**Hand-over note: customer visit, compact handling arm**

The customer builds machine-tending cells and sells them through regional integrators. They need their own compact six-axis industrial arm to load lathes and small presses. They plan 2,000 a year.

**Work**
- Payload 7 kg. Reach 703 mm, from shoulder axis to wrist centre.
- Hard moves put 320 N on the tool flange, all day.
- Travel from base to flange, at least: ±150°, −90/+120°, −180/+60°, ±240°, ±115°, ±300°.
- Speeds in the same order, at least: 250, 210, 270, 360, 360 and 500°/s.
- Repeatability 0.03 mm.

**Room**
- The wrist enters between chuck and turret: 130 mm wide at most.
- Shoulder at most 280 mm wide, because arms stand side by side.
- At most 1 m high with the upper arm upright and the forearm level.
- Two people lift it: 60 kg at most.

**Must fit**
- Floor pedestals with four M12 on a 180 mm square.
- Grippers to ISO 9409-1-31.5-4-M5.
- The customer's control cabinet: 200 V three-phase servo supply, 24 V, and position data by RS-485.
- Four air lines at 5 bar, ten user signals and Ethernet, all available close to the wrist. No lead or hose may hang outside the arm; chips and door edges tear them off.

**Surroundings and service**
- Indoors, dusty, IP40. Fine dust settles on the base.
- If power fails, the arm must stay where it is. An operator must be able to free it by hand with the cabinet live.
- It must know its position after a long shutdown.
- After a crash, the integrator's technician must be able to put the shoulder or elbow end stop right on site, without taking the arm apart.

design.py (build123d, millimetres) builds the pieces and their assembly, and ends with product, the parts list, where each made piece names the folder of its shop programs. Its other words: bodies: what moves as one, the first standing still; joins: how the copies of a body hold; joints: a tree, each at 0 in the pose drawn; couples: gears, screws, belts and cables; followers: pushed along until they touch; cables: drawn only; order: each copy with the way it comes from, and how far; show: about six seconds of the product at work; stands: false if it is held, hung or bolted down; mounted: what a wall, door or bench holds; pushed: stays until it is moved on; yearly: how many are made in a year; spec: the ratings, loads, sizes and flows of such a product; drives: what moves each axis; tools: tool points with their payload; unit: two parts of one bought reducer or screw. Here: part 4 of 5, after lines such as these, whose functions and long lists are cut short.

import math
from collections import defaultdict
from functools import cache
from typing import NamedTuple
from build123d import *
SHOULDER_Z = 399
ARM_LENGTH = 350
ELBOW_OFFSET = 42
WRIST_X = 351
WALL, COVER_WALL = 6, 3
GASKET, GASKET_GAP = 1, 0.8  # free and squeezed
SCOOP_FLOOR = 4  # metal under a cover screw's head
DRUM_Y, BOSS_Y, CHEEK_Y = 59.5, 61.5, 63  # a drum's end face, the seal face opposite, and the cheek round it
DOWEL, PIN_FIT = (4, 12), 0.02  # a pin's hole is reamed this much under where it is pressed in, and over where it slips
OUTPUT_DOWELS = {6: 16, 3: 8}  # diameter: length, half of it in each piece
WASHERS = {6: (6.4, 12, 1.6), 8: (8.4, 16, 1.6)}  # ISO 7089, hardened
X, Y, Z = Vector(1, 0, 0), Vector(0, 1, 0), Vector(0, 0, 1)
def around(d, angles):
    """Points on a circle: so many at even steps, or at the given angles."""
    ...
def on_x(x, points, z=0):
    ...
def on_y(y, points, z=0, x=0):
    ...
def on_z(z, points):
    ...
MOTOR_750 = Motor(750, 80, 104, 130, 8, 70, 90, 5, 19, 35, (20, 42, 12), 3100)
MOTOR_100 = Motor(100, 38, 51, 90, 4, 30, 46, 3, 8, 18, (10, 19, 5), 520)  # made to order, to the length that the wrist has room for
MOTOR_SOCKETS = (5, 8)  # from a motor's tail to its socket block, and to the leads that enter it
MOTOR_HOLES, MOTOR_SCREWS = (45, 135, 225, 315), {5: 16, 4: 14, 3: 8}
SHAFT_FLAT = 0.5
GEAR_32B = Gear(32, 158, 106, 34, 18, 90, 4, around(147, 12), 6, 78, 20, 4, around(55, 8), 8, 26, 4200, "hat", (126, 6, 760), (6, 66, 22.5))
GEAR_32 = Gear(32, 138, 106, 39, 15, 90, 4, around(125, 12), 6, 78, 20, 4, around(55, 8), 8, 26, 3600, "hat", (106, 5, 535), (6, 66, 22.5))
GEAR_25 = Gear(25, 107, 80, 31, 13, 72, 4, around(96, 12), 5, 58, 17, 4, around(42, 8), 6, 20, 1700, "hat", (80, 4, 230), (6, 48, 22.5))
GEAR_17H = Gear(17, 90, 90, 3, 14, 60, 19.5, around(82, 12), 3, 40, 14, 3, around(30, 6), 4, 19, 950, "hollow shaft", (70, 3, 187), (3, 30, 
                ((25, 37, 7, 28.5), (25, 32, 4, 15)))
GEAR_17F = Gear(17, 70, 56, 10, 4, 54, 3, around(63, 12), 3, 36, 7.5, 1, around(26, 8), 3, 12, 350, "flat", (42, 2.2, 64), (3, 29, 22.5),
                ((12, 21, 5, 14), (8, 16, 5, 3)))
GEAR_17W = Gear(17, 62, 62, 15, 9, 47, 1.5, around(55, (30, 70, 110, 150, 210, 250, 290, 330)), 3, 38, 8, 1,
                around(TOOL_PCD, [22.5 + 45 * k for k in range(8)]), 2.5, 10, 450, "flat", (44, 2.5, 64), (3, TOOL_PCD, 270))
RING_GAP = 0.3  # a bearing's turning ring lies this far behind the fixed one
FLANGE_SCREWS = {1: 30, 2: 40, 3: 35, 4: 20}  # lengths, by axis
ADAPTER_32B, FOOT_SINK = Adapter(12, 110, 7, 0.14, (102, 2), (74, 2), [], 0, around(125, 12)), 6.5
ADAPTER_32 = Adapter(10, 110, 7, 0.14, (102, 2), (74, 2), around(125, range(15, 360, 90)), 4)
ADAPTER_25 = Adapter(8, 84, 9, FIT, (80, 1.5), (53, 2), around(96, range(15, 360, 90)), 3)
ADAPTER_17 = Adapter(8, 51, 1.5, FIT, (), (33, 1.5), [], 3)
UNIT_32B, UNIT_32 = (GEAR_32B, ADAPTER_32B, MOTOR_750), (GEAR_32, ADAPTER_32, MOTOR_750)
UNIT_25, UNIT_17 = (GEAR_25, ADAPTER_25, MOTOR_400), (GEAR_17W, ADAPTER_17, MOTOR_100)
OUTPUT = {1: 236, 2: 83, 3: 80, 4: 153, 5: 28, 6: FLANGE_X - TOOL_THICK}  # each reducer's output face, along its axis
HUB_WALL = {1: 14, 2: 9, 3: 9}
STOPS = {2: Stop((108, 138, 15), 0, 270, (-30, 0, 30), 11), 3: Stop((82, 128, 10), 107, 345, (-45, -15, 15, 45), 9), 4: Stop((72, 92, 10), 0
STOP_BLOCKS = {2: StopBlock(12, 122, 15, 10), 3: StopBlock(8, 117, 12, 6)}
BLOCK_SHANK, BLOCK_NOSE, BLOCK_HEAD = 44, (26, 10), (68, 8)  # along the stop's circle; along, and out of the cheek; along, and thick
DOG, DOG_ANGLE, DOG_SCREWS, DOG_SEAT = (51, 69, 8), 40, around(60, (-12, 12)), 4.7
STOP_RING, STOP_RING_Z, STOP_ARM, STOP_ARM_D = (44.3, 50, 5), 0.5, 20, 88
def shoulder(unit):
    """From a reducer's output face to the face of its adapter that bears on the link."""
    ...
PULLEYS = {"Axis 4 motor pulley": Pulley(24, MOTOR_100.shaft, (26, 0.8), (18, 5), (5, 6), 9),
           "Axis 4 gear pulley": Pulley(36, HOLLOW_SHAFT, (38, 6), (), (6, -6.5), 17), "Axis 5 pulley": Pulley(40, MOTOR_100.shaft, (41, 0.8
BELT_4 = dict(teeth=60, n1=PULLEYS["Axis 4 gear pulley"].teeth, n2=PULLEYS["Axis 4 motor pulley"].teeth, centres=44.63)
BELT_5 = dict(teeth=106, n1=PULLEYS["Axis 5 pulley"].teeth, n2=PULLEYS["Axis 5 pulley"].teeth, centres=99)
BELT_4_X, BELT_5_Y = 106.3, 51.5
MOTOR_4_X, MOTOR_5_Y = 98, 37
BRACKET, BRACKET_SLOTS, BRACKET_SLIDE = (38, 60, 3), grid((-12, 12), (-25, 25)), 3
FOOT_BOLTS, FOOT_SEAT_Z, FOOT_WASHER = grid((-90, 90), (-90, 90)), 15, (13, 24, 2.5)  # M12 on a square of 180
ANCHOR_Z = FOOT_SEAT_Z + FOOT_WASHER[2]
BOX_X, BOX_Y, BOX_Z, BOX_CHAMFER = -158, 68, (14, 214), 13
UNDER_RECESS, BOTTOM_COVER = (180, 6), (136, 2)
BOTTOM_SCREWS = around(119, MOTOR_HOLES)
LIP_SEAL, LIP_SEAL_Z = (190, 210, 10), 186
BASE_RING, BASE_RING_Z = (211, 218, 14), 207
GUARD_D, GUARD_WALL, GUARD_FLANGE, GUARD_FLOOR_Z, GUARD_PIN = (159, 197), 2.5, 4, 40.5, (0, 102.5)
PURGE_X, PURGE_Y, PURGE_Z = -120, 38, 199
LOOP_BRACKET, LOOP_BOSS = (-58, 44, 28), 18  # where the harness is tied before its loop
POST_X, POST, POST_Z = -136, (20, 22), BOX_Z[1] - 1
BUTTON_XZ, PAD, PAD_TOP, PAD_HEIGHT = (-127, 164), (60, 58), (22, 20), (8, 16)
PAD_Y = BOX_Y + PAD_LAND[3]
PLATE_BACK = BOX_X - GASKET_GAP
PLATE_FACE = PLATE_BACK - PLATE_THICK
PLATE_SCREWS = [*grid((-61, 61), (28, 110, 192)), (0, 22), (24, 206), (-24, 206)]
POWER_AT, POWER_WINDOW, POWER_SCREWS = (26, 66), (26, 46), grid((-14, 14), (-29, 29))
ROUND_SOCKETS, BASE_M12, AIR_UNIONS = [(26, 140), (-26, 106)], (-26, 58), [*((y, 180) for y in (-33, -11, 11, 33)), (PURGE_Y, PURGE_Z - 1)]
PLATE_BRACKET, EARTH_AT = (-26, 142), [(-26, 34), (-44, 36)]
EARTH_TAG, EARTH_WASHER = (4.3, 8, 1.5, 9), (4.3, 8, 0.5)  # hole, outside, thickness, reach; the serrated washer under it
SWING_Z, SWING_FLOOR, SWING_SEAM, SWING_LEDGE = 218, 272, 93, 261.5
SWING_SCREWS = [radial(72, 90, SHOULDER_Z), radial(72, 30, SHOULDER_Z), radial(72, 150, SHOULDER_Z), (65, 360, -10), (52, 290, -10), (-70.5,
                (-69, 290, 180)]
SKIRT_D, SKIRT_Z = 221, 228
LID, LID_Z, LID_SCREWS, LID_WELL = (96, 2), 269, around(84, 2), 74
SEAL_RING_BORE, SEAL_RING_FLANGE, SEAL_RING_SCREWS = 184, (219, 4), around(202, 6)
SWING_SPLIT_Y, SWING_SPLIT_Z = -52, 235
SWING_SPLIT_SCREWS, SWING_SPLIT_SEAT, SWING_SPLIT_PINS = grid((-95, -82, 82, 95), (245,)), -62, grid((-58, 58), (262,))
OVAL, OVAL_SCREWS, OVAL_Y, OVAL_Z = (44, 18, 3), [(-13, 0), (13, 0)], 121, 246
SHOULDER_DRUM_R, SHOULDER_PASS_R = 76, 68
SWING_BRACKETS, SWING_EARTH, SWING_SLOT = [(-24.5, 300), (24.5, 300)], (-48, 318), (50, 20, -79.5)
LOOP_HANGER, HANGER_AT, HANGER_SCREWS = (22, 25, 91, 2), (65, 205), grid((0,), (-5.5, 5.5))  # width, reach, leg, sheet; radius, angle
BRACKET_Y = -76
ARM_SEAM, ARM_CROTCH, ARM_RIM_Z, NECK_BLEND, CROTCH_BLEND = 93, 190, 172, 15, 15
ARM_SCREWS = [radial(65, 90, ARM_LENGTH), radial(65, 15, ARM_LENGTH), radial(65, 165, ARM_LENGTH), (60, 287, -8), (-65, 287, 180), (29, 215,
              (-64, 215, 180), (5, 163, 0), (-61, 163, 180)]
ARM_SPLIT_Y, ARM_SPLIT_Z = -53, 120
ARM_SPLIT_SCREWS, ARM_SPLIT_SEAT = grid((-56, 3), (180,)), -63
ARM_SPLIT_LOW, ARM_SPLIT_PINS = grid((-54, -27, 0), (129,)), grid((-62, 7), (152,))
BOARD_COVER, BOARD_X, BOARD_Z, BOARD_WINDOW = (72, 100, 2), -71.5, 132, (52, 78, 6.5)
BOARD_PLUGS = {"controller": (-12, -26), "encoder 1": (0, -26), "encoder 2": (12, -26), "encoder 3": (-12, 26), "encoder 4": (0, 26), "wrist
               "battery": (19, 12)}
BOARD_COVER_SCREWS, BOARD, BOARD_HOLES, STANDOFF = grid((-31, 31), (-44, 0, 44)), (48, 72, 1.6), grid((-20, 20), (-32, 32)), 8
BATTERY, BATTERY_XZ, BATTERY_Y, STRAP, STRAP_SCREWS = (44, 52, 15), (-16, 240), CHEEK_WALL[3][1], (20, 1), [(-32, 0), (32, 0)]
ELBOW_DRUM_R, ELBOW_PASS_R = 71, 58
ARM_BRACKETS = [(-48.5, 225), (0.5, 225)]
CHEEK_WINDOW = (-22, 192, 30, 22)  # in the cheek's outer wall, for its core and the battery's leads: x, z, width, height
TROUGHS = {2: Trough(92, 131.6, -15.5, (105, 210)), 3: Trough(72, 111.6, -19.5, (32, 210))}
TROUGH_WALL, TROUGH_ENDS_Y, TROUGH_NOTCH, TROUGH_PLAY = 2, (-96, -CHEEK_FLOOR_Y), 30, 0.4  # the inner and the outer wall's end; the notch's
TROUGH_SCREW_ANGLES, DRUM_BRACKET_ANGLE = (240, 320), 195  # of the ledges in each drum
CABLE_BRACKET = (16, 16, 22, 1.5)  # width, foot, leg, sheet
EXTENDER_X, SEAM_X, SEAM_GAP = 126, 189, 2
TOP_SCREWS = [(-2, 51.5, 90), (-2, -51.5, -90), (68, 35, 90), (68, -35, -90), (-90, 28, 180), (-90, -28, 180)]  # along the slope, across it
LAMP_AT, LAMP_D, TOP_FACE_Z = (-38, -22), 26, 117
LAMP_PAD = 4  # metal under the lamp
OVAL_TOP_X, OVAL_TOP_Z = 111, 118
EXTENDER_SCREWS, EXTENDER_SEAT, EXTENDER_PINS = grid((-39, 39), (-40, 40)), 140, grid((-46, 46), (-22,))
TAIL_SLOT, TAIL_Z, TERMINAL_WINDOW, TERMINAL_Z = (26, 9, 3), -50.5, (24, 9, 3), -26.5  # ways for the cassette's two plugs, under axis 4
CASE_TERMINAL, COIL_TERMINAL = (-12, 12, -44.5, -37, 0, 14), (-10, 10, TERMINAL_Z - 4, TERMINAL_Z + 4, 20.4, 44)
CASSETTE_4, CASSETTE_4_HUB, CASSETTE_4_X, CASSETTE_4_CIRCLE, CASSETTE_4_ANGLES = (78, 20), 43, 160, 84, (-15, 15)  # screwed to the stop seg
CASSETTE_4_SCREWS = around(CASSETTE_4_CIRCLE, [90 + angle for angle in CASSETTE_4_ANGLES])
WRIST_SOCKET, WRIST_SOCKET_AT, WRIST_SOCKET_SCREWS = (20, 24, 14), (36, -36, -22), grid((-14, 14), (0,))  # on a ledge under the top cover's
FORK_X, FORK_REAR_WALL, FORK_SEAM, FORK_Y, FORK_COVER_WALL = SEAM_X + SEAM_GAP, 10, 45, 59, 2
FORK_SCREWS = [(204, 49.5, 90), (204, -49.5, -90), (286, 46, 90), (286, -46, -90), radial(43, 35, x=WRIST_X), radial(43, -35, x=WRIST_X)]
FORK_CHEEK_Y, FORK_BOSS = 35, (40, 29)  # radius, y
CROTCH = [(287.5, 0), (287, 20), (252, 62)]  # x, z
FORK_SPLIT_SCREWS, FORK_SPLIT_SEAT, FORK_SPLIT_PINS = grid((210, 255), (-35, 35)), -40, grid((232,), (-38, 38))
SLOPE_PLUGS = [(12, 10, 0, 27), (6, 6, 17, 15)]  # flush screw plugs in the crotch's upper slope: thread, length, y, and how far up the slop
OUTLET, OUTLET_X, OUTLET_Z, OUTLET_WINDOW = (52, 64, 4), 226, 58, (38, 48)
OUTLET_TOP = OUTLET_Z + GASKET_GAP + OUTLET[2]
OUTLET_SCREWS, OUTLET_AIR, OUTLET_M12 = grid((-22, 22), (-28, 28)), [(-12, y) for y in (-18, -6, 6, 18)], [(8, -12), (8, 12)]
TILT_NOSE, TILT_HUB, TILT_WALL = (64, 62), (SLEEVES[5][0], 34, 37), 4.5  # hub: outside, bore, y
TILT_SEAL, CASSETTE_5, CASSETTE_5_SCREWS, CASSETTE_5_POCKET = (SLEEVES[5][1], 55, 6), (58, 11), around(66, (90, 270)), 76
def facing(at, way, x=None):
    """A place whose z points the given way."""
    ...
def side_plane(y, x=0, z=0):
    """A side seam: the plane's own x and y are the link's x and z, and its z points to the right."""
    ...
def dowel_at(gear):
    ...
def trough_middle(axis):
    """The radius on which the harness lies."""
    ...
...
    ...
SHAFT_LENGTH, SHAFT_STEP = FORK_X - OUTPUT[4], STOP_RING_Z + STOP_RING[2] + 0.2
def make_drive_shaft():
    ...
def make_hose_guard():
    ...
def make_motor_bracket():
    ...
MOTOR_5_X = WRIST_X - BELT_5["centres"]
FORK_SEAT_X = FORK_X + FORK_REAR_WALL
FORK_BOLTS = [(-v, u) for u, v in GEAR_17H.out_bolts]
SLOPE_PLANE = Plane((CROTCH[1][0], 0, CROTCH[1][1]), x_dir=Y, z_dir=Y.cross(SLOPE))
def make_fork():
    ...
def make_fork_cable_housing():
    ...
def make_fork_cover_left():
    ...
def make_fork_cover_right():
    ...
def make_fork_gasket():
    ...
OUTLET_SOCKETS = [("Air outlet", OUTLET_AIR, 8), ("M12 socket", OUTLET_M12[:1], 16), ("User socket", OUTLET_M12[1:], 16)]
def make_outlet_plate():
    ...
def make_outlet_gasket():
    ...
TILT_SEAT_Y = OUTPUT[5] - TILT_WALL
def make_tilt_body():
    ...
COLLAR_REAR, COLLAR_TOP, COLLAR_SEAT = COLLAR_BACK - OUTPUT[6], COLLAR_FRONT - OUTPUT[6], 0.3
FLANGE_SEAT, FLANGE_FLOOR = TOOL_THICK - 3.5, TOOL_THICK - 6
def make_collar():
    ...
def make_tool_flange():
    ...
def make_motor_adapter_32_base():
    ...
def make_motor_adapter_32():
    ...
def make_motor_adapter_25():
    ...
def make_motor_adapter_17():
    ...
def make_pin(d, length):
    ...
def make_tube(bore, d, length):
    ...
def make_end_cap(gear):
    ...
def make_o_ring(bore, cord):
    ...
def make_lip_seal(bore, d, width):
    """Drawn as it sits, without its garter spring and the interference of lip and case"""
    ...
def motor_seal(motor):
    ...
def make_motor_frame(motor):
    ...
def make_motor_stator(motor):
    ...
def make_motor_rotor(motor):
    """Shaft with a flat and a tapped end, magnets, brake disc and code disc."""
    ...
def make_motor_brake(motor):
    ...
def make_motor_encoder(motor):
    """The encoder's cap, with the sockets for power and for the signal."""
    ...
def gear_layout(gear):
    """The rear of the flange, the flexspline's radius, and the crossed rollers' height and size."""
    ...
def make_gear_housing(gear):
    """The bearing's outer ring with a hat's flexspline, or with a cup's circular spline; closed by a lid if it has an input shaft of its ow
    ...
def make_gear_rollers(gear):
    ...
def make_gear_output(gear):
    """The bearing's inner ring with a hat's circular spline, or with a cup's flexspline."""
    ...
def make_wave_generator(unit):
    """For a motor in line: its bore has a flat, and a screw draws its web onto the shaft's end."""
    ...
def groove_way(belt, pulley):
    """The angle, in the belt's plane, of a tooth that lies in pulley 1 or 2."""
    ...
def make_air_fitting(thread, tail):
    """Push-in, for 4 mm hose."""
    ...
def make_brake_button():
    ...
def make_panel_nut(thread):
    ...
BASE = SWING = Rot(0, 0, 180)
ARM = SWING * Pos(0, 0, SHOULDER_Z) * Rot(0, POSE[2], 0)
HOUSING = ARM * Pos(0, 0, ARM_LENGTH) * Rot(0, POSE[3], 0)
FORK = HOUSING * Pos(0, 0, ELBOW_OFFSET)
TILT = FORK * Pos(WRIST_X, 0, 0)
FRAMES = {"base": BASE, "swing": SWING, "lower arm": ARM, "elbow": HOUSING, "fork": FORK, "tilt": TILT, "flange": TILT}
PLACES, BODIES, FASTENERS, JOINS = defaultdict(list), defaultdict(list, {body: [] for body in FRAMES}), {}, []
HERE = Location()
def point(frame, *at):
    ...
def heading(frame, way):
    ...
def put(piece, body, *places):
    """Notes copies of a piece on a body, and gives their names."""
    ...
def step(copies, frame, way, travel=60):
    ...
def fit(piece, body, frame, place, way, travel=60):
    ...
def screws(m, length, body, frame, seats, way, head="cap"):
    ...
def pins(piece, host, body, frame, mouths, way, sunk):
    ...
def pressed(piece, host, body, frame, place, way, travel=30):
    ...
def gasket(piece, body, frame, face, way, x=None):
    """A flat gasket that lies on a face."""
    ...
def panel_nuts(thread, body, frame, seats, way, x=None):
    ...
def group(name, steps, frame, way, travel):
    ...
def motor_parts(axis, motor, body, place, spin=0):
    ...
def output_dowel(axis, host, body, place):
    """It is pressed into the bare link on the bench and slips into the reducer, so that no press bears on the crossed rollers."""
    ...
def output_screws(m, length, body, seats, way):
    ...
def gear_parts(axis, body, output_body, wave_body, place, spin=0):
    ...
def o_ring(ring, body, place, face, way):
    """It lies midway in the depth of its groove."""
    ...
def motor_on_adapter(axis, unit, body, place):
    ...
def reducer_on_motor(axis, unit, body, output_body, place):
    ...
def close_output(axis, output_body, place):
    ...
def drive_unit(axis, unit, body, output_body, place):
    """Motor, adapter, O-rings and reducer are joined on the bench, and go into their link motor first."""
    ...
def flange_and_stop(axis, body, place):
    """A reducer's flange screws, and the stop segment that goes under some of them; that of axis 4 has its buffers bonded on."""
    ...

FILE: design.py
def drum_gear(axis, body):
    return FRAMES[body] * facing(Y * OUTPUT[axis], Y)


def drum_drive(axis, unit, body, output_body, drum_r):
    """A drum's cable bracket and trough, its drive unit, the stop segment and both face seals."""
    frame, bracket = FRAMES[body], drum_bracket(axis)
    place, trough = drum_gear(axis, body), frame * side_plane(TROUGHS[axis].floor_y).location
    return [{"put": put("Cable bracket", body, frame * bracket), "path": [heading(frame, -Y * 2), heading(frame * bracket, -X * 12), heading(frame, -Y * 70)]},
            screws(4, 8, body, frame * bracket, [Z * CABLE_BRACKET[3]], Z),
            fit(f"Loop trough {axis}", body, trough, HERE, Z), screws(4, 8, body, trough, on_z(TROUGH_WALL, trough_screws(axis)), Z, "button"),
            *drive_unit(axis, unit, body, output_body, place), *flange_and_stop(axis, body, place),
            *(pressed(f"Face seal {2 * drum_r}", {2: "Lower arm-1", 3: "Elbow housing-1"}[axis], body, frame, facing(side * Y * DRUM_Y, side * Y), side * Y, 90)
              for side in (1, -1))]


def stop_block(axis, body, z):
    """Its buffers are pushed into their notches from the side; the cheek then shuts them in."""
    frame = FRAMES[body]
    place = frame * block_seat(axis, z).location * Plane.YZ.location
    steps = [{"put": put(f"Stop block {axis}", body, place)},
             *(pressed(f"Stop buffer {axis}", f"Stop block {axis}-1", body, place, Pos(*at, -STOP_BLOCKS[axis].buffer / 2), Z, 15) for at in buffer_places(axis))]
    return [*group(f"stop {axis}", steps, frame, Y, 50), screws(4, 16, body, frame, block_screws(axis, z, BLOCK_HEAD[1]), Y)]


def brackets(body, places):
    frame, seats = FRAMES[body], on_y(BRACKET_Y, places)
    copies = put("Cable bracket", body, *(frame * facing(at, -Y, way) for at, way in zip(seats, (X, -X))))
    return [step(copies, frame, -Y), screws(4, 8, body, frame, [at - Y * CABLE_BRACKET[3] for at in seats], -Y)]


def earth_point(body, place, length):
    """The serrated washer bites through to the metal."""
    frame = FRAMES[body] * place
    return [fit("Serrated washer", body, frame, HERE, Z, 20), fit("Earth tag", body, frame, Pos(0, 0, EARTH_WASHER[2]), Z, 20),
            screws(4, length, body, frame, [Z * (EARTH_WASHER[2] + EARTH_TAG[2])], Z)]


def covers(name, body, seam, places, m, length, floor):
    frame, steps = FRAMES[body], []
    for side, hand in (1, "left"), (-1, "right"):
        steps += [fit(f"{name} gasket", body, frame, side_plane(side * (seam + GASKET_GAP / 2) + GASKET / 2).location, side * Y),
                  fit(f"{name} cover {hand}", body, frame, HERE, side * Y),
                  screws(m, length, body, frame, on_y(side * (seam + GASKET_GAP + floor), places), side * Y)]
    return steps


def oval(body, place):
    frame = FRAMES[body] * place
    return [fit("Oval plate", body, frame, HERE, Z), screws(4, 8, body, frame, on_z(OVAL[2], OVAL_SCREWS), Z, "button")]


def pulley(piece, body, place):
    """A pulley, and its two set screws: one bears on the shaft's flat, the other a quarter turn from it."""
    r, (length, z) = PULLEYS[piece].bore / 2, PULLEYS[piece].screws
    return put(piece, body, place), [fit(f"Set screw M3x{length}", body, place, facing(way * (tip + length) + Z * z, way), way, 20)
                                     for way, tip in ((X, r - SHAFT_FLAT), (Y, r))]


def belt_motor(axis, body, place, spin, piece, pulley_place):
    """A motor on its slotted bracket, with its pulley."""
    steps = [{"put": put("Motor bracket", body, place)}, step(motor_parts(axis, MOTOR_100, body, place, spin), place, -Z, 30),
             screws(3, 8, body, place, on_z(-MOTOR_100.flange, around(MOTOR_100.pcd, MOTOR_HOLES)), -Z)]
    wheel, set_screws = pulley(piece, f"rotor {axis}", pulley_place)
    return [*steps, step(wheel, place, Z, 25), *set_screws]


# The cap screws are class 12.9. With a friction of 0.15 those on the outputs hold 890 N m on axes 1 and 2, 380 on axis 3, 88 on axis 4, 58 on axis 5
# and 45 on axis 6, and a dowel keeps each link's zero.
# Every screw is set with thread locker, which also seals the holes that are tapped through. A bead of flange sealant closes the seams of the top cover,
# the three cable housings and the extender, and the faces of reducer 6. Neither is drawn or listed as a join

# base, with axis 1
BUTTON = facing((BUTTON_XZ[0], PAD_Y, BUTTON_XZ[1]), Y)
GEAR_1, FLANGE_1_Z = BASE * Pos(0, 0, OUTPUT[1]), gear_layout(GEAR_32B)[0]
BOTTOM_Z = UNDER_RECESS[1] - GASKET_GAP - BOTTOM_COVER[1]

ORDER = [
    {"put": put("Base", "base", BASE)},
    gasket("Bottom gasket", "base", BASE, Z * UNDER_RECESS[1], -Z), fit("Bottom cover", "base", BASE, Pos(0, 0, BOTTOM_Z), -Z, 20),
    screws(4, 8, "base", BASE, on_z(BOTTOM_Z, BOTTOM_SCREWS), -Z, "button"),
    {"put": put("Cable bracket", "base", BASE * facing(LOOP_BRACKET, -X, Z)), "path": [heading(BASE, Vector(-10, 0, 22)), heading(BASE, -X * 120)]},
    screws(4, 8, "base", BASE, [Vector(LOOP_BRACKET) - X * CABLE_BRACKET[3]], -X),
    *group("motor 1", motor_on_adapter(1, UNIT_32B, "base", GEAR_1), BASE, Z, 220),
    screws(GEAR_32B.bolt, 20, "base", GEAR_1, on_z(FLANGE_1_Z - FOOT_SINK, ADAPTER_32B.feet), Z), o_ring(ADAPTER_32B.ring, "base", GEAR_1, FLANGE_1_Z, Z),
    *reducer_on_motor(1, UNIT_32B, "base", "swing", GEAR_1), close_output(1, "swing", GEAR_1),
    screws(GEAR_32B.bolt, FLANGE_SCREWS[1], "base", GEAR_1, on_z(-GEAR_32B.body, GEAR_32B.bolts), Z),
    pins("Dowel", "Base-1", "base", BASE, on_z(GUARD_SEAT, [GUARD_PIN]), Z, GUARD_PIN_SUNK), fit("Cable guard", "base", BASE, HERE, Z, 210),
    # The harness is made up whole, with its plugs, and is drawn on link by link before each is closed; it and its ties are no steps of the order
    # Its first loop is laid into the cable guard here, and is tied to the hanger as the swing is lowered.
    pressed("Axis 1 lip seal", "Base-1", "base", BASE, facing(Z * (LIP_SEAL_Z + LIP_SEAL[2]), -Z), Z, 70),
    pressed("Base ring", "Base-1", "base", BASE, Pos(0, 0, BASE_RING_Z), Z, 50),
    fit("Purge fitting", "base", BASE, facing((PURGE_X, PURGE_Y, PURGE_Z), -X), -X),
    fit("Stop post", "base", BASE, Pos(POST_X, 0, POST_Z), Z), screws(8, 40, "base", BASE, [Vector(POST_X, 0, POST_Z + POST_SEAT)], Z),
    pressed("Stop sleeve", "Stop post-1", "base", BASE, Pos(POST_X, 0, POST_Z), Z),
    fit("Button guard", "base", BASE, BUTTON, Y), fit("Brake release button", "base", BASE, BUTTON, Y),
    panel_nuts(12, "base", BASE, [Vector(BUTTON_XZ[0], BOX_Y - WALL - 1, BUTTON_XZ[1])], -Y),
    step(put("Foot washer", "base", *(BASE * Pos(at) for at in on_z(FOOT_SEAT_Z, FOOT_BOLTS))), BASE, Z, 15),
    step(put("Anchor screw", "base", *(BASE * Pos(at) for at in on_z(ANCHOR_Z, FOOT_BOLTS))), BASE, Z, 25)]
ANCHORS = ORDER[-1]["put"]  # they thread into the bench, which is not drawn

# swing
ORDER += [
    *group("swing", [
        {"put": put("Swing", "swing", SWING)},
        output_dowel(1, "Swing-1", "swing", GEAR_1), output_dowel(2, "Swing-1", "swing", drum_gear(2, "lower arm")),
        fit("Sealing ring gasket", "swing", SWING, Pos(0, 0, SKIRT_Z - (GASKET + GASKET_GAP) / 2), -Z), fit("Sealing ring", "swing", SWING, HERE, -Z),
        screws(3, 10, "swing", SWING, on_z(SEAL_RING_UNDER, SEAL_RING_SCREWS), -Z),
        pins("Dowel", "Swing-1", "swing", SWING, on_y(SWING_SPLIT_Y, SWING_SPLIT_PINS), -Y, 7),
        fit("Loop hanger", "swing", SWING, HANGER_PLANE.location, -Z), screws(4, 10, "swing", SWING, [at - Z * LOOP_HANGER[3] for at in HANGER_HOLES], -Z)],
        SWING, Z, 160),
    *output_screws(8, 30, "swing", on_z(SWING_SEAT_Z, GEAR_32B.out_bolts), Z),
    gasket("Lid gasket", "swing", SWING, Z * LID_Z, Z), fit("Swing lid", "swing", SWING, Pos(0, 0, LID_Z + GASKET_GAP), Z),
    screws(4, 8, "swing", SWING, on_z(LID_Z + GASKET_GAP + LID[1], LID_SCREWS), Z, "button")]

# lower arm, with axis 2
ORDER += [
    *group("lower arm", [
        {"put": put("Lower arm", "lower arm", ARM)}, output_dowel(3, "Lower arm-1", "lower arm", drum_gear(3, "elbow")),
        *drum_drive(2, UNIT_32, "lower arm", "swing", SHOULDER_DRUM_R),
        pins("Dowel", "Lower arm-1", "lower arm", ARM, on_y(ARM_SPLIT_Y, ARM_SPLIT_PINS), -Y, 7)], ARM, -Y, 240),
    *output_screws(8, 25, "swing", on_y(OUTPUT[2] + HUB_WALL[2], GEAR_32.out_bolts, SHOULDER_Z), Y), *stop_block(2, "swing", SHOULDER_Z),
    fit("Swing cable housing", "swing", SWING, HERE, -Y, 90), screws(5, 20, "swing", SWING, on_y(SWING_SPLIT_SEAT, SWING_SPLIT_SCREWS), -Y),
    *brackets("swing", SWING_BRACKETS), *earth_point("swing", facing(on_y(BRACKET_Y, [SWING_EARTH])[0], -Y, X), 8)]

# elbow housing, with axis 3
ORDER += [
    *group("elbow housing", [
        {"put": put("Elbow housing", "elbow", HOUSING)}, *drum_drive(3, UNIT_25, "elbow", "lower arm", ELBOW_DRUM_R),
        fit("Wrist socket", "elbow", HOUSING, SOCKET_PLANE.location, TOP_PLANE.z_dir),
        screws(3, 8, "elbow", HOUSING * SOCKET_PLANE.location, on_z(2, WRIST_SOCKET_SCREWS), Z),
        pins("Dowel", "Elbow housing-1", "elbow", HOUSING, on_x(EXTENDER_X, EXTENDER_PINS, ELBOW_OFFSET), X, 7)], HOUSING, -Y, 220),
    *output_screws(6, 25, "lower arm", on_y(OUTPUT[3] + HUB_WALL[3], GEAR_25.out_bolts, ARM_LENGTH), Y), *stop_block(3, "lower arm", ARM_LENGTH),
    fit("Arm cable housing", "lower arm", ARM, HERE, -Y, 90), screws(5, 20, "lower arm", ARM, on_y(ARM_SPLIT_SEAT, ARM_SPLIT_SCREWS + ARM_SPLIT_LOW), -Y),
    *brackets("lower arm", ARM_BRACKETS)]

# extender, with axis 4
GEAR_4 = FORK * facing(X * OUTPUT[4], X, Z)
BELT_4_PLACE = FORK * facing(X * BELT_4_X, X, Z)
MOTOR_4 = HOUSING * facing((MOTOR_4_X, 0, MOTOR_4_Z), X, Z)
DOG_PLACE, CASSETTE_4_PLACE = GEAR_4 * Pos(0, 0, -GEAR_17H.proud - RING_GAP), FORK * facing(X * CASSETTE_4_X, X)
STANDOFF_4 = EXTENDER_X - MOTOR_4_X - BRACKET[2]
LARGE_PULLEY, LARGE_SET_SCREWS = pulley("Axis 4 gear pulley", "input 4", BELT_4_PLACE * Rot(0, 0, groove_way(BELT_4, 1)) * Rot(180, 0, 0))
ORDER += [
    *group("extender", [
        {"put": put("Extender", "elbow", HOUSING)},
        step(gear_parts(4, "elbow", "fork", "input 4", GEAR_4, groove_way(BELT_4, 1)), FORK, X, 100),
        *flange_and_stop(4, "elbow", GEAR_4), step(LARGE_PULLEY, FORK, -X, 30), *LARGE_SET_SCREWS,
        step(put("Standoff", "elbow", *(HOUSING * facing(at, -X) for at in on_x(EXTENDER_X, STANDOFFS_4, MOTOR_4_Z))), HOUSING, -X, 20),
        *group("motor 4", belt_motor(4, "elbow", MOTOR_4, groove_way(BELT_4, 2), "Axis 4 motor pulley",
                                     BELT_4_PLACE * Pos(BELT_4["centres"], 0, 0) * Rot(0, 0, groove_way(BELT_4, 2))), FORK, -X, 40),
        # Each belt is endless: it is laid over its pulleys with the motor slid in, and tensioned before the bracket's screws are tightened
        screws(3, 8, "elbow", MOTOR_4, on_z(0, BRACKET_SLOTS), -Z), {"put": put("Axis 4 belt", "elbow", BELT_4_PLACE), "in_place": "wound"}], FORK, X, 130),
    screws(5, 25, "elbow", HOUSING, on_x(EXTENDER_SEAT, EXTENDER_SCREWS, ELBOW_OFFSET), X),
    *group("stop dog", [{"put": put("Stop dog", "fork", DOG_PLACE)},
                        pins("Output dowel 3", "Stop dog-1", "fork", DOG_PLACE, on_z(0, DOG_DOWEL), -Z, OUTPUT_DOWELS[3] / 2)], DOG_PLACE, Z, 60),
    screws(3, 12, "fork", DOG_PLACE, on_z(DOG_SEAT, DOG_SCREWS), Z), fit("Hose guard", "fork", GEAR_4, HERE, Z, 100),
    *group("drive shaft", [{"put": put("Drive shaft", "fork", GEAR_4)}, output_dowel(4, "Drive shaft-1", "fork", GEAR_4),
                           pins("Output dowel 3", "Drive shaft-1", "fork", GEAR_4, on_z(SHAFT_LENGTH, dowel_at(GEAR_17H)), Z, OUTPUT_DOWELS[3] / 2)], GEAR_4, Z, 60),
    fit("Stop ring", "stop ring", GEAR_4, Pos(0, 0, STOP_RING_Z) * Rot(0, 0, STOPS[4].middle + 180), Z),
    # The cassette's flat tail is fed back through the extender's slot, and plugged into the wrist socket under the top cover.
    step(put("Axis 4 cassette case", "elbow", CASSETTE_4_PLACE) + put("Axis 4 cassette coil", "fork", CASSETTE_4_PLACE), FORK, X),
    screws(3, 8, "elbow", CASSETTE_4_PLACE, on_z(2.5, CASSETTE_4_SCREWS), Z),
    pressed("Axis 4 lip seal", "Extender-1", "elbow", FORK, facing(X * SEAM_X, -X), X)]

# fork, with axis 5, and the tilt body, with axis 6
GEAR_5 = TILT * facing(Y * OUTPUT[5], -Y, -X)
BELT_5_PLACE = TILT * facing(Y * BELT_5_Y, Y, -X)
MOTOR_5 = FORK * facing((MOTOR_5_X, MOTOR_5_Y, 0), Y, -X)
GEAR_6 = TILT * facing(X * OUTPUT[6], X)
CASSETTE_5_PLACE = TILT * facing(Y * FORK_SPLIT_SEAT, -Y)
GEAR_PULLEY, GEAR_SET_SCREWS = pulley("Axis 5 pulley", "input 5", BELT_5_PLACE * Rot(0, 0, groove_way(BELT_5, 1)) * Rot(180, 0, 0))
ORDER += [
    *group("fork", [{"put": put("Fork", "fork", FORK)}, pressed("Axis 4 seal sleeve", "Fork-1", "fork", FORK, facing(X * FORK_X, -X), -X)], FORK, X, 60),
    {**screws(4, 55, "fork", FORK, on_x(FORK_SEAT_X, FORK_BOLTS), X), "travel": 150},
    # The fork's leads are plugged to the cassette's terminal here, through the fork's open right side.
    pressed("Fork plug", "Fork-1", "fork", FORK, facing(X * CROTCH[0][0], X), X),
    *(fit(f"Set screw M{m}x{length}", "fork", FORK * SLOPE_PLANE.location, Pos(*at), Z, 20) for m, length, *at in SLOPE_PLUGS),
    pins("Dowel", "Fork-1", "fork", FORK, on_y(-FORK_CHEEK_Y, FORK_SPLIT_PINS), -Y, 7),
    step(gear_parts(5, "fork", "tilt", "input 5", GEAR_5, -groove_way(BELT_5, 1)), FORK, Y),
    screws(3, 12, "fork", GEAR_5, on_z(gear_layout(GEAR_17F)[0], GEAR_17F.bolts), -Z), step(GEAR_PULLEY, FORK, Y, 25), *GEAR_SET_SCREWS,
    *group("tilt body", [{"put": put("Tilt body", "tilt", TILT)}, output_dowel(5, "Tilt body-1", "tilt", GEAR_5),
                         pressed("Axis 5 seal sleeve", "Tilt body-1", "tilt", TILT, facing(-Y * OUTPUT[5], -Y), -Y)], TILT, -Y, 90),
    {**screws(3, 10, "tilt", TILT, on_y(TILT_SEAT_Y, GEAR_17F.out_bolts), -Y), "travel": 80},
    # Motor 6 has flying leads. They lie in the way along its side as it goes in, and are drawn out through the hub to the axis 5 cassette.
    *group("motor 6", motor_on_adapter(6, UNIT_17, "tilt", GEAR_6), TILT, X, 100),
    *reducer_on_motor(6, UNIT_17, "tilt", "flange", GEAR_6), fit("Collar", "tilt", GEAR_6, HERE, Z),
    screws(3, 40, "tilt", GEAR_6, on_z(COLLAR_SEAT, GEAR_17W.bolts), Z),
    *group("tool flange", [{"put": put("Tool flange", "flange", GEAR_6)}, output_dowel(6, "Tool flange-1", "flange", GEAR_6)], GEAR_6, Z, 20),
    screws(GEAR_17W.out_bolt, 12, "flange", GEAR_6, on_z(FLANGE_SEAT, GEAR_17W.out_bolts), Z),
    *group("motor 5", belt_motor(5, "fork", MOTOR_5, groove_way(BELT_5, 2), "Axis 5 pulley",
                                 BELT_5_PLACE * Pos(BELT_5["centres"], 0, 0) * Rot(0, 0, groove_way(BELT_5, 2))), FORK, Y, 100),
    screws(3, 10, "fork", MOTOR_5, on_z(BRACKET[2], BRACKET_SLOTS), Z), {"put": put("Axis 5 belt", "fork", BELT_5_PLACE), "in_place": "wound"},
    *group("fork cable housing", [{"put": put("Fork cable housing", "fork", FORK)},
                                  pressed("Axis 5 lip seal", "Fork cable housing-1", "fork", TILT, facing(-Y * (FORK_BOSS[1] + 0.5), -Y), Y)], FORK, -Y, 40),
    screws(4, 14, "fork", FORK, on_y(FORK_SPLIT_SEAT, FORK_SPLIT_SCREWS), -Y),
    step(put("Axis 5 cassette case", "fork", CASSETTE_5_PLACE) + put("Axis 5 cassette coil", "tilt", CASSETTE_5_PLACE), FORK, -Y),
    screws(3, 8, "fork", CASSETTE_5_PLACE, on_z(2.5, CASSETTE_5_SCREWS), Z)]

# connector plate, board, battery and outlets, each plugged from its open side
BOARD_PLACE = ARM * BOARD_PLANE.location * Pos(0, 0, -GASKET_GAP - BOARD_COVER[2])
BATTERY_PLACE = facing((BATTERY_XZ[0], BATTERY_Y, BATTERY_XZ[1]), Y)
OUTLET_PLACE = FORK * Pos(OUTLET_X, 0, OUTLET_Z + GASKET_GAP)
JOINS += [[f"Clinch standoff-{k + 1}", "Board cover-1", "press"] for k in range(len(BOARD_HOLES))]

ORDER += [
    gasket("Connector gasket", "base", BASE, X * BOX_X, -X, -Y),
    *group("connector plate", [
        {"put": put("Connector plate", "base", BASE * facing(X * PLATE_FACE, X))},
        fit("Power socket", "base", BASE, facing((PLATE_FACE, *POWER_AT), -X), -X), screws(3, 8, "base", BASE, on_x(PLATE_FACE - 3, POWER_HOLES), -X),
        *(step(put(piece, "base", *(BASE * facing(at, -X) for at in on_x(PLATE_FACE, points))), BASE, -X) for piece, points, _ in PLATE_SOCKETS),
        *(panel_nuts(m, "base", BASE, on_x(PLATE_BACK, points), X) for _, points, m in PLATE_SOCKETS),
        fit("Cable bracket", "base", BASE, facing((PLATE_BACK, *PLATE_BRACKET), X, -Y), X),
        screws(4, 6, "base", BASE, on_x(PLATE_BACK + CABLE_BRACKET[3], [PLATE_BRACKET]), X),
        *(entry for at, way in zip(on_x(PLATE_BACK, EARTH_AT), (Y, Z)) for entry in earth_point("base", facing(at, X, way), 6))], BASE, -X, 60),
    screws(4, 12, "base", BASE, on_x(PLATE_FACE, PLATE_SCREWS), -X),
    gasket("Board gasket", "lower arm", ARM, BOARD_PLANE.origin, -X),
    *group("board", [
        {"put": put("Board cover", "lower arm", BOARD_PLACE)},
        step(put("Clinch standoff", "lower arm", *(BOARD_PLACE * Pos(at) for at in on_z(0, BOARD_HOLES))), BOARD_PLACE, -Z, 20),
        fit("Position board", "lower arm", BOARD_PLACE, Pos(0, 0, STANDOFF), Z),
        screws(3, 6, "lower arm", BOARD_PLACE, on_z(STANDOFF + BOARD[2], BOARD_HOLES), Z)], ARM, -X, 50),
    screws(3, 8, "lower arm", BOARD_PLACE, on_z(0, BOARD_COVER_SCREWS), -Z, "button"),
    fit("Battery", "lower arm", ARM, BATTERY_PLACE, Y), fit("Battery strap", "lower arm", ARM, BATTERY_PLACE, Y),
    screws(3, 6, "lower arm", ARM * BATTERY_PLACE, on_z(STRAP[1], STRAP_SCREWS), Z),
    gasket("Outlet gasket", "fork", FORK, (OUTLET_X, 0, OUTLET_Z), Z),
    *group("outlets", [
        {"put": put("Outlet plate", "fork", OUTLET_PLACE)},
        *(step(put(piece, "fork", *(OUTLET_PLACE * Pos(at) for at in on_z(OUTLET[2], points))), FORK, Z, 30) for piece, points, _ in OUTLET_SOCKETS),
        *(panel_nuts(m, "fork", OUTLET_PLACE, on_z(0, points), -Z, way) for (_, points, m), way in zip(OUTLET_SOCKETS, (X, Y, Y)))], FORK, Z, 40),
    screws(3, 10, "fork", OUTLET_PLACE, on_z(OUTLET[2], OUTLET_SCREWS), Z)]

# covers
ORDER += [
    *group("top cover", [
        {"put": put("Top cover", "elbow", HOUSING)}, fit("Lamp", "elbow", HOUSING, Pos(*LAMP_AT, LAMP_Z), Z),
        panel_nuts(12, "elbow", HOUSING, on_z(LAMP_Z - LAMP_PAD, [LAMP_AT]), -Z)], HOUSING, TOP_PLANE.z_dir, 80),
    screws(4, 10, "elbow", HOUSING, on_top(SCOOP_FLOOR, TOP_SCREWS), TOP_PLANE.z_dir), *oval("elbow", facing((OVAL_TOP_X, 0, OVAL_TOP_Z), Z, Y)),
    *(entry for side in (1, -1) for entry in oval("swing", facing((0, side * OVAL_Y, OVAL_Z), side * Y))),
    *covers("Swing", "swing", SWING_SEAM, SWING_SCREWS, 4, 12, SCOOP_FLOOR), *covers("Arm", "lower arm", ARM_SEAM, ARM_SCREWS, 4, 10, 3),
    *covers("Fork", "fork", FORK_SEAM, FORK_SCREWS, 3, 10, 3)]


# ================================================================ cables and hoses, each point in its link's frame
# The harness has twelve strands, in four columns and three rows; the last row is the motors' power, and the swing's earth lead lies between the others.
HARNESS_PITCH, HARNESS_ROWS, EARTH_SLOT = 5.4, (-4.7, -0.7, 4), (0.5, 0.5)
# In the cable guard it spreads to a band of two layers. Each strand's place there: along the wall, and away from the axis.
BAND = {(0, 0): (-12.4, -2.5), (1, 0): (-8.1, -2.5), (2, 0): (8.1, -2.5), (3, 0): (12.4, -2.5), (0, 1): (-13, 2.2), (1, 1): (-2.7, -2.5), (2, 1): (2.7, -2.5),
        (3, 1): (13, 2.2), **{(column, 2): ((column - 1.5) * HARNESS_PITCH, 2.2) for column in range(4)}, EARTH_SLOT: (-HARNESS_PITCH, -0.7)}
POWER, SIGNAL, USER, HOSE = (5.4, "orange rubber"), (3.4, "green rubber"), (4, "black rubber"), (4, "blue plastic")
POWER_LEAD, SIGNAL_LEAD, USER_LEAD, FLAT_TAIL = (3.6, "orange rubber"), (2.6, "green rubber"), (3, "black rubber"), (1, "orange plastic")
EARTH, PAIR = (2.4, "#9acd32 plastic"), {-1: (1.4, "red rubber"), 1: (1.4, "black rubber")}  # plus and minus, 1 mm to each side

# At axes 1, 2 and 3 the harness lies in a U round the motor. The bend rolls half as far as the joint turns, so that the length stays the same:
# by 85 degrees each way at axis 1, by 118 in all at axis 2 and by 135 at axis 3. Each loop is tied at both ends, and rolls between two walls of acetal.
# A strand is a loose bundle of single flexing cores in a thin sleeve, so the tightest bend, 16.2, is over ten diameters of the thickest core.
# A loop is its radius, the two runs' places along the axis, and the angle at which the bend begins.
LOOP_1, LOOP_2, LOOP_3 = (sum(GUARD_D) / 4, 56, 126, 55), (trough_middle(2), -84, -32.5, 23), (trough_middle(3), -85, -36.5, -32)
RISER_ANGLE, RISER_R = 270, 86.8  # where the band leaves the guard, between the reducer and the sealing ring


def via(body, at, way):
    return [body, point(FRAMES[body], *at), heading(FRAMES[body], Vector(way).normalized())]


def cable(kind, *points):
    return {"d": kind[0], "finish": kind[1], "through": list(points)}


def lane(stations, column, row):
    """One strand's points. A station is a body, the middle of the harness, its heading, and the way in which its rows are stacked."""
    points, across = [], (HARNESS_ROWS[math.floor(row)] + HARNESS_ROWS[math.ceil(row)]) / 2
    for body, at, way, rows in stations:
        way = Vector(way).normalized()
        rows = (Vector(rows) - way * way.dot(Vector(rows))).normalized()
        points.append(via(body, Vector(at) + way.cross(rows) * (column - 1.5) * HARNESS_PITCH + rows * across, way))
    return points


def band(column, row):
    """One strand's points in the cable guard: along the floor, over the bend, back on the shelf, and up into the swing."""
    (r, low, high, begin), (along, across) = LOOP_1, BAND[column, row]
    bend = (high - low) / 2

    def place(body, angle, z, climb, r=r):
        sin, cos = math.sin(math.radians(climb)), math.cos(math.radians(climb))
        out = X.rotate(Axis.Z, angle + math.degrees(along * sin / r))
        return via(body, out * (r + across) + Z * (z + along * cos), out.cross(Z) * cos + Z * sin)

    def curve(body, angle, z, way, climbs):
        return [place(body, angle - way * math.degrees(bend * math.sin(math.radians(climb)) / r), z - way * bend * math.cos(math.radians(climb)), climb)
                for climb in climbs]

    foot = RISER_ANGLE - math.degrees(bend / r)
    return [*(place("base", angle, low, 0) for angle in (148, 120, 90)), *curve("base", begin, low + bend, 1, range(0, 181, 45)),
            *(place(body, angle, high, 180) for body, angle in (("base", 90), ("base", 130), ("swing", 170), ("swing", HANGER_AT[1]))),
            *curve("swing", foot, high + bend, -1, (180, 135, 90)), *(place("swing", RISER_ANGLE, z, 90, RISER_R) for z in (LIP_SEAL_Z - 2, BASE_RING_Z))]


def round_motor(body, z, r, angle, y, dive=0):
    out = X.rotate(Axis.Y, -angle)
    return body, out * r + Y * y + Z * z, out.cross(Y) * math.cos(math.radians(dive)) + Y * math.sin(math.radians(dive)), -out


def motor_loop(loop, fixed, z, moving, entry, exits):
    """Up the fixed side from the entry angle, over the bend, and back round the motor on the moving link."""
    r, outer, inner, begin = loop
    bend, dives = (inner - outer) / 2, [(dive, math.radians(dive)) for dive in range(0, 181, 45)]
    return [round_motor(fixed, z, r, entry, outer),
            *(round_motor(fixed, z, r, begin + math.degrees(bend * math.sin(a) / r), outer + bend * (1 - math.cos(a)), dive) for dive, a in dives),
            *(round_motor(moving, 0, r, angle, inner, 180) for angle in exits)]


IN_SWING = [("swing", (0, SWING_SLOT[2], 258), Z, -Y), ("swing", (0, -84, 304), Z, -Y)]
IN_SHOULDER = [("swing", (23, -84, 340), (1, 0, 0.8), (-0.7, -1, 0.8)),
               *motor_loop(LOOP_2, "swing", SHOULDER_Z, "lower arm", -22, (-45, -85, -125, DRUM_BRACKET_ANGLE - 360, -200))]
IN_NECK = [("lower arm", (-33, -25, 72), (0.3, 0.15, 1), (1, 1, 0)), ("lower arm", (-22, -20, 128), Z, Y)]
IN_ARM = [("lower arm", (-24, -54, 160), -Y, Z), ("lower arm", (-24, -82, 187), Z, Y), ("lower arm", (-24, -84, 229), Z, Y)]
IN_ELBOW = [("lower arm", (-19, -85, 260), (0.3, 0, 1), (-1, 1, 0.3)), ("lower arm", (-2, -85, 289), (1, 0, 1), (-1, 0.3, 1)),
            *motor_loop(LOOP_3, "lower arm", ARM_LENGTH, "elbow", -52, (-65, -100, -135, DRUM_BRACKET_ANGLE - 360, -210, -255))]
FORWARD = [("elbow", (50, -20, 46), (1, 0.6, 0), -Z)]


def to_shoulder(column, row):
    return band(column, row) + lane(IN_SWING + IN_SHOULDER, column, row)


def to_elbow(column, row):
    """The first column ends in the lower arm; the others close up, and the board's cables join them as the last."""
    return to_shoulder(column, row) + lane(IN_NECK + IN_ARM + IN_ELBOW, column - 1, row)


def from_board(plug, row, *points):
    return [board(plug, X), *points, *lane(IN_ARM + IN_ELBOW, 3, row)]


def plate(at, tail, u=0, v=0):
    return via("base", (PLATE_FACE + tail, at[0] + u, at[1] + v), X)


def board(plug, way, shift=0):
    u, v = BOARD_PLUGS[plug]
    return via("lower arm", (BOARD_X - GASKET_GAP - BOARD_COVER[2] + STANDOFF + BOARD[2], u, BOARD_Z + v + shift), way)


def motor_socket(axis, side):
    """Back along a corner of the motor, under the trough's inner wall, and into the top of its socket block."""
    body, unit = {2: ("lower arm", UNIT_32), 3: ("elbow", UNIT_25)}[axis]
    y, top = socket_level(axis, unit), 0.13 * unit[2].side
    (x, z), = around(TROUGHS[axis].bore - POWER[0] - 0.6, [90 - side * 45])
    return [via(body, (x, TROUGH_ENDS_Y[1] + 10, z), -Y), via(body, (x, y + z - top - 1, z), -Y), via(body, (x + 2 * side, y, top), -Z)]


def socket_level(axis, unit):
    return OUTPUT[axis] - shoulder(unit) - unit[1].spigot - unit[2].length + MOTOR_SOCKETS[1]


def backward(points):
    return [[body, at, [-v for v in way]] for body, at, way in points[::-1]]


def wrist_socket(end, v=0):
    return via("elbow", SOCKET_PLANE.from_local_coords((end * (WRIST_SOCKET[0] / 2 - 1), v, WRIST_SOCKET[2] - 4.5)), TOP_PLANE.x_dir)


def to_wrist(points, column, *between):
    """These strands leave the axis 3 loop before the others."""
    return [*points[:-2], *between, wrist_socket(-1, 5 * (column - 1.5))]


def from_cassette(y):
    return via("fork", (CASSETTE_4_X + COIL_TERMINAL[5], y, TERMINAL_Z), X)


def earth_tag(body, at, way, reach):
    return via(body, at + way * (EARTH_WASHER[2] + EARTH_TAG[2]) + reach * EARTH_TAG[3], -way - reach / 2)


def hose(inlet, column, row, outlet, *points):
    y, z, (u, v) = 2.2 * (2 * column - 3), 2.2 * (1 - 2 * row), OUTLET_AIR[outlet]
    return cable(HOSE, plate(AIR_UNIONS[inlet], 14), via("base", (-127, AIR_UNIONS[inlet][0], 150), -Z), *points, *to_elbow(column, row),
                 *lane(FORWARD, column - 1, row),
                 via("elbow", (92, y, ELBOW_OFFSET + z), X), via("fork", (FORK_SEAT_X - 2, y, z), X),
                 via("fork", (OUTLET_X + u + 2.4 - z, v / 2, 20), (0, v / 40, 1)),
                 via("fork", (OUTLET_X + u, v, OUTLET_TOP - 12), Z))


def to_axis_6(kind, y, z, turning):
    """Under the tail of motor 5 to the axis 5 cassette, and from that along motor 6."""
    return [cable(kind, from_cassette(y), turning, via("fork", (MOTOR_5_X, -50.5, z - 17), X), via("fork", (WRIST_X - CASSETTE_5[0] / 2, -48.5, z), X)),
            cable(kind, via("tilt", (TILT_HUB[1] / 2 - 3, -40, z), (-1, 0.8, 0)), via("tilt", (-14, -22, z), -X), via("tilt", (-33, -21, z), -X),
                  via("tilt", (socket_level(6, UNIT_17), -16.7, z), (-1, 0.8, 0)))]


SOCKET_1_Z, SOCKET_4_X, SOCKET_5_Y = socket_level(1, UNIT_32B), *(face - MOTOR_100.length + MOTOR_SOCKETS[1] for face in (MOTOR_4_X, MOTOR_5_Y))
CABLES = [
    cable(POWER, plate(POWER_AT, 14, -7, -17), via("base", (-96, -4, 34), (1, -0.2, 0)), via("base", (-35.2, -5, SOCKET_1_Z), X)),
    cable(POWER, plate(POWER_AT, 14, 7, -17), via("base", (-108, 30, 46), (1, 0.1, 0)), *to_shoulder(0, 2)[:-1],
          via("lower arm", (-46, -36, 7), (0.1, 0.5, 1)), via("lower arm", (-35, -41, 27), (0.8, -1, 0.5)), *motor_socket(2, -1)),
    cable(POWER, plate(POWER_AT, 14, -7, -4), via("base", (-103, 29, 53), (0.7, 1, 0.2)), *to_elbow(1, 2)[:-2],
          via("elbow", (-25, -43, 28), (1, 0.5, 0.5)), via("elbow", (5, -33, 37), (1, -0.1, -0.2)), via("elbow", (21, -46, 26), (0.2, -1, -0.4)),
          *motor_socket(3, 1)),
    cable(POWER, plate(POWER_AT, 14, 0, -4), via("base", (-110, 33, 58), (1, 1, 0.1)), *to_elbow(2, 2), via("elbow", (15, -20, 45), (0.4, 1, 0.2)),
          via("elbow", (SOCKET_4_X, 2.9, MOTOR_4_Z - 16.7), (0, 0.4, 1))),
    cable(POWER, plate(POWER_AT, 14, 7, -4), via("base", (-106, 42, 66), (1, -0.5, 0.1)), *to_wrist(to_elbow(3, 2), 2, via("elbow", (-23, -30, 34), (1, -0.4, 1)))),
    cable(SIGNAL, via("base", (-35.2, 5, SOCKET_1_Z), -X), via("base", (-74, 8, 43), (-1, 0.8, 0)), *to_shoulder(0, 0),
          via("lower arm", (-48, -14, 78), (0.3, 0.6, 1)), board("encoder 1", -X)),
    cable(SIGNAL, plate(ROUND_SOCKETS[1], 12), via("base", (-114, 1, 59), (1, 0.7, -0.9)), *to_shoulder(0, 1), via("lower arm", (-49, -24, 81), (0, 0.7, 1)),
          board("controller", -X)),
    cable(SIGNAL, *backward(motor_socket(2, 1)), via("lower arm", (23, -21, 37), (-0.2, 1, 0.2)), via("lower arm", (-4, -6, 62), (-1, 0, 0.9)),
          board("encoder 2", -X)),
    cable(SIGNAL, *from_board("encoder 3", 2, via("lower arm", (-46, -27, 156), (0.3, -1, 0.4)))[:-2], via("elbow", (-33, -27, 12), (0.5, -0.3, 1)),
          *motor_socket(3, -1)),
    cable(SIGNAL, *from_board("encoder 4", 1, via("lower arm", (-36, -22, 166), (0.5, -1, 0.1))), via("elbow", (12, -14, 54), (0.4, 1, 0.3)),
          via("elbow", (SOCKET_4_X, -2.3, MOTOR_4_Z - 16.7), (0, 0.4, 1))),
    cable(SIGNAL, *to_wrist(from_board("wrist", 0, via("lower arm", (-34, -10, 161), (0.4, -1, 0))), 3, via("elbow", (-38, -26, 42), (0.6, 0, 1)))),
    cable(USER, plate(BASE_M12, 10), via("base", (-106, 4, 68), (0.7, 1, 0)), *to_wrist(to_elbow(3, 0), 0, via("elbow", (-38, -37, 42), (0.6, -0.1, 1)))),
    cable(USER, plate(ROUND_SOCKETS[0], 12), via("base", (-131, 19, 108), (0.2, -0.2, -1)), via("base", (-106, 22, 74), (1, 0.3, -0.3)),
          *to_wrist(to_elbow(3, 1), 1, via("elbow", (-34, -34, 42), (0.6, -0.1, 1)))),
    cable(FLAT_TAIL, wrist_socket(1), via("elbow", (66, -34, 76), (0.4, 0, -1)), via("elbow", (84, -24, 22), (0.4, 0.35, -1)),
          via("fork", (EXTENDER_X - 8, 0, TAIL_Z), X), via("fork", (CASSETTE_4_X - 4, 0, TAIL_Z), X), via("fork", (CASSETTE_4_X + 5, 0, CASE_TERMINAL[2]), Z)),
    hose(0, 1, 0, 0, via("base", (-89, 5, 65), (1, 0.5, -0.9))), hose(2, 2, 0, 3, via("base", (-100, 17, 75), (0, 0.7, -1))),
    hose(1, 1, 1, 1, via("base", (-114, 14, 68), (0.6, 0.3, -1))), hose(3, 2, 1, 2, via("base", (-108, 34, 76), (0.2, 0.1, -1))),
    cable(EARTH, plate(POWER_AT, 14, 0, -20), via("base", (-135, 6, 36), (0, -1, 0)), earth_tag("base", on_x(PLATE_BACK, EARTH_AT)[0], X, Y)),
    cable(EARTH, *backward([earth_tag("base", on_x(PLATE_BACK, EARTH_AT)[1], X, Z)]), via("base", (-104, -2, 44), (0.7, 1, 0)), *band(*EARTH_SLOT),
          *lane(IN_SWING, *EARTH_SLOT), via("swing", (-21, -82, 318), (-1, -0.3, -0.1)), earth_tag("swing", on_y(BRACKET_Y, [SWING_EARTH])[0], -Y, X)),
    cable(HOSE, plate(AIR_UNIONS[4], 14), via("base", (PURGE_X - 12, PURGE_Y, PURGE_Z), X)),
    cable(USER_LEAD, via("base", (BUTTON_XZ[0], PAD_Y - 14, BUTTON_XZ[1]), -Y), via("base", (-128, 39, 146), (0, 0, -1)),
          via("base", (PLATE_FACE + 14, POWER_AT[0] + 7, POWER_AT[1] + 17), -X)),
    *(cable(wire, via("lower arm", (BATTERY_XZ[0] + side, BATTERY_Y + 9, BATTERY_XZ[1] - BATTERY[1] / 2), -Z),
            via("lower arm", (CHEEK_WINDOW[0] + side, BATTERY_Y - 3, CHEEK_WINDOW[1]), (0, -1, -0.8)),
            via("lower arm", (-30 + side, 62, 168), (-0.4, -1, -0.5)), board("battery", -X, side))
      for side, wire in PAIR.items()),
    *(cable(wire, via("elbow", (LAMP_AT[0], LAMP_AT[1] + side, LAMP_Z - 14), -Z), via("elbow", (MOTOR_4_X - MOTOR_100.length, side, MOTOR_4_Z), X))
      for side, wire in PAIR.items()),
    *(cable(kind, from_cassette(y), via("fork", (y + 220, -22, z - 12), (0, -1, 0.8)), via("fork", (MOTOR_5_X - 16.7, SOCKET_5_Y, z), X))
      for kind, y, z in ((POWER_LEAD, -1.8, 2), (SIGNAL_LEAD, 1.4, -2))),
    *to_axis_6(POWER_LEAD, -8.2, 2, via("fork", (217, -23, -19), (-0.2, -1, 1))), *to_axis_6(SIGNAL_LEAD, -5, -2, via("fork", (221, -26, -16), (0.4, -1, 0.3))),
    *(cable(USER_LEAD, from_cassette(y), via("fork", (228, v, -6), Z), via("fork", (OUTLET_X + u, v, OUTLET_TOP - 10), Z))
      for y, (u, v) in zip((4.4, 7.6), OUTLET_M12))]


def copies(piece, shape):
    return [place * shape for place in PLACES[piece]]


if __name__ == "__main__":
    assembly = Compound(children=[
        *copies("Base", make_base()),  # Base
        *copies("Bottom gasket", make_bottom_gasket()),  # Bottom gasket
        *copies("Bottom cover", make_bottom_cover()),  # Bottom cover
        *copies("Cable bracket", make_cable_bracket()),  # Cable bracket
        *copies("Motor adapter 32 base", make_motor_adapter_32_base()),  # Motor adapter 32 base
        *copies("Motor adapter 32", make_motor_adapter_32()),  # Motor adapter 32
        *copies("Cable guard", make_cable_guard()),  # Cable guard
        *copies("Base ring", make_base_ring()),  # Base ring
        *copies("Stop post", make_stop_post()),  # Stop post
        *copies("Button guard", make_button_guard()),  # Button guard
        *copies("Swing", make_swing()),  # Swing
        *copies("Sealing ring gasket", make_ring_gasket()),  # Sealing ring gasket
        *copies("Sealing ring", make_sealing_ring()),  # Sealing ring
        *copies("Lid gasket", make_lid_gasket()),  # Lid gasket
        *copies("Swing lid", make_swing_lid()),  # Swing lid
        *copies("Loop hanger", make_loop_hanger()),  # Loop hanger
        *copies("Loop trough 2", make_loop_trough(2)),  # Loop trough 2
        *copies("Loop trough 3", make_loop_trough(3)),  # Loop trough 3
        *copies("Stop block 2", make_stop_block(2)),  # Stop block 2
        *copies("Stop block 3", make_stop_block(3)),  # Stop block 3
        *copies("Stop segment 2", make_stop_segment(2)),  # Stop segment 2
        *copies("Stop segment 3", make_stop_segment(3)),  # Stop segment 3
        *copies("Stop segment 4", make_stop_segment(4)),  # Stop segment 4
        *copies("Stop buffer 2", make_stop_buffer(2)),  # Stop buffer 2
        *copies("Stop buffer 3", make_stop_buffer(3)),  # Stop buffer 3
        *copies("Stop buffer 4", make_stop_buffer(4)),  # Stop buffer 4
        *copies("Stop dog", make_stop_dog()),  # Stop dog
        *copies("Stop ring", make_stop_ring()),  # Stop ring
        *copies("Lower arm", make_lower_arm()),  # Lower arm
        *copies("Swing cable housing", make_swing_cable_housing()),  # Swing cable housing
        *copies("Elbow housing", make_elbow_housing()),  # Elbow housing
        *copies("Motor adapter 25", make_motor_adapter_25()),  # Motor adapter 25
        *copies("Arm cable housing", make_arm_cable_housing()),  # Arm cable housing
        *copies("Extender", make_extender()),  # Extender
        *copies("Motor bracket", make_motor_bracket()),  # Motor bracket
        *copies("Hose guard", make_hose_guard()),  # Hose guard
        *copies("Drive shaft", make_drive_shaft()),  # Drive shaft
        *copies("Fork", make_fork()),  # Fork
        *copies("Tilt body", make_tilt_body()),  # Tilt body
        *copies("Motor adapter 17", make_motor_adapter_17()),  # Motor adapter 17
        *copies("Collar", make_collar()),  # Collar
        *copies("Tool flange", make_tool_flange()),  # Tool flange
        *copies("Fork cable housing", make_fork_cable_housing()),  # Fork cable housing
        *copies("Connector gasket", make_connector_gasket()),  # Connector gasket
        *copies("Connector plate", make_connector_plate()),  # Connector plate
        *copies("Board gasket", make_board_gasket()),  # Board gasket
        *copies("Board cover", make_board_cover()),  # Board cover
        *copies("Position board", make_position_board()),  # Position board
        *copies("Battery strap", make_battery_strap()),  # Battery strap
        *copies("Outlet gasket", make_outlet_gasket()),  # Outlet gasket
        *copies("Outlet plate", make_outlet_plate()),  # Outlet plate
        *copies("Top cover", make_top_cover()),  # Top cover
        *copies("Oval plate", make_oval_plate()),  # Oval plate
        *copies("Swing gasket", make_swing_gasket()),  # Swing gasket
        *copies("Swing cover left", make_swing_cover_left()),  # Swing cover left
        *copies("Swing cover right", make_swing_cover_right()),  # Swing cover right
        *copies("Arm gasket", make_arm_gasket()),  # Arm gasket
        *copies("Arm cover left", make_arm_cover_left()),  # Arm cover left
        *copies("Arm cover right", make_arm_cover_right()),  # Arm cover right
        *copies("Fork gasket", make_fork_gasket()),  # Fork gasket
        *copies("Fork cover left", make_fork_cover_left()),  # Fork cover left
        *copies("Fork cover right", make_fork_cover_right()),  # Fork cover right
        *copies("Motor 750 W frame", make_motor_frame(MOTOR_750)),  # Motor 750 W frame
        *copies("Motor 750 W stator", make_motor_stator(MOTOR_750)),  # Motor 750 W stator
        *copies("Motor 750 W brake", make_motor_brake(MOTOR_750)),  # Motor 750 W brake
        *copies("Motor 750 W encoder", make_motor_encoder(MOTOR_750)),  # Motor 750 W encoder
        *copies("Motor 750 W bearing", make_tube(*MOTOR_750.bearing)),  # Motor 750 W bearing
        *copies("Motor 750 W seal", make_lip_seal(*motor_seal(MOTOR_750))),  # Motor 750 W seal
        *copies("Motor 750 W rotor", make_motor_rotor(MOTOR_750)),  # Motor 750 W rotor

        *copies("O-ring 102", make_o_ring(*ADAPTER_32.ring)),  # O-ring 102
        *copies("O-ring 74", make_o_ring(*ADAPTER_32.motor_ring)),  # O-ring 74
        *copies("O-ring 53", make_o_ring(*ADAPTER_25.motor_ring)),  # O-ring 53
        *copies("O-ring 33", make_o_ring(*ADAPTER_17.motor_ring)),  # O-ring 33
        *copies("Reducer 32 base housing", make_gear_housing(GEAR_32B)),  # Reducer 32 base housing
        *copies("Reducer 32 base rollers", make_gear_rollers(GEAR_32B)),  # Reducer 32 base rollers
        *copies("Reducer 32 base circular spline", make_gear_output(GEAR_32B)),  # Reducer 32 base circular spline
        *copies("Reducer 32 base wave generator", make_wave_generator(UNIT_32B)),  # Reducer 32 base wave generator
        *copies("End cap 26", make_end_cap(GEAR_32)),  # End cap 26
        *copies("Axis 1 lip seal", make_lip_seal(*LIP_SEAL)),  # Axis 1 lip seal
        *copies("Purge fitting", make_air_fitting(5, 4)),  # Purge fitting
        *copies("Brake release button", make_brake_button()),  # Brake release button
        *copies("Panel nut M12", make_panel_nut(12)),  # Panel nut M12
        *copies("Foot washer", make_tube(*FOOT_WASHER)),  # Foot washer
        *copies("Dowel", make_pin(*DOWEL)),  # Dowel
        *copies("Output dowel 6", make_pin(6, OUTPUT_DOWELS[6])),  # Output dowel 6
        *copies("Output dowel 3", make_pin(3, OUTPUT_DOWELS[3])),  # Output dowel 3
        *copies("Washer M6", make_tube(*WASHERS[6])),  # Washer M6
        *copies("Washer M8", make_tube(*WASHERS[8])),  # Washer M8
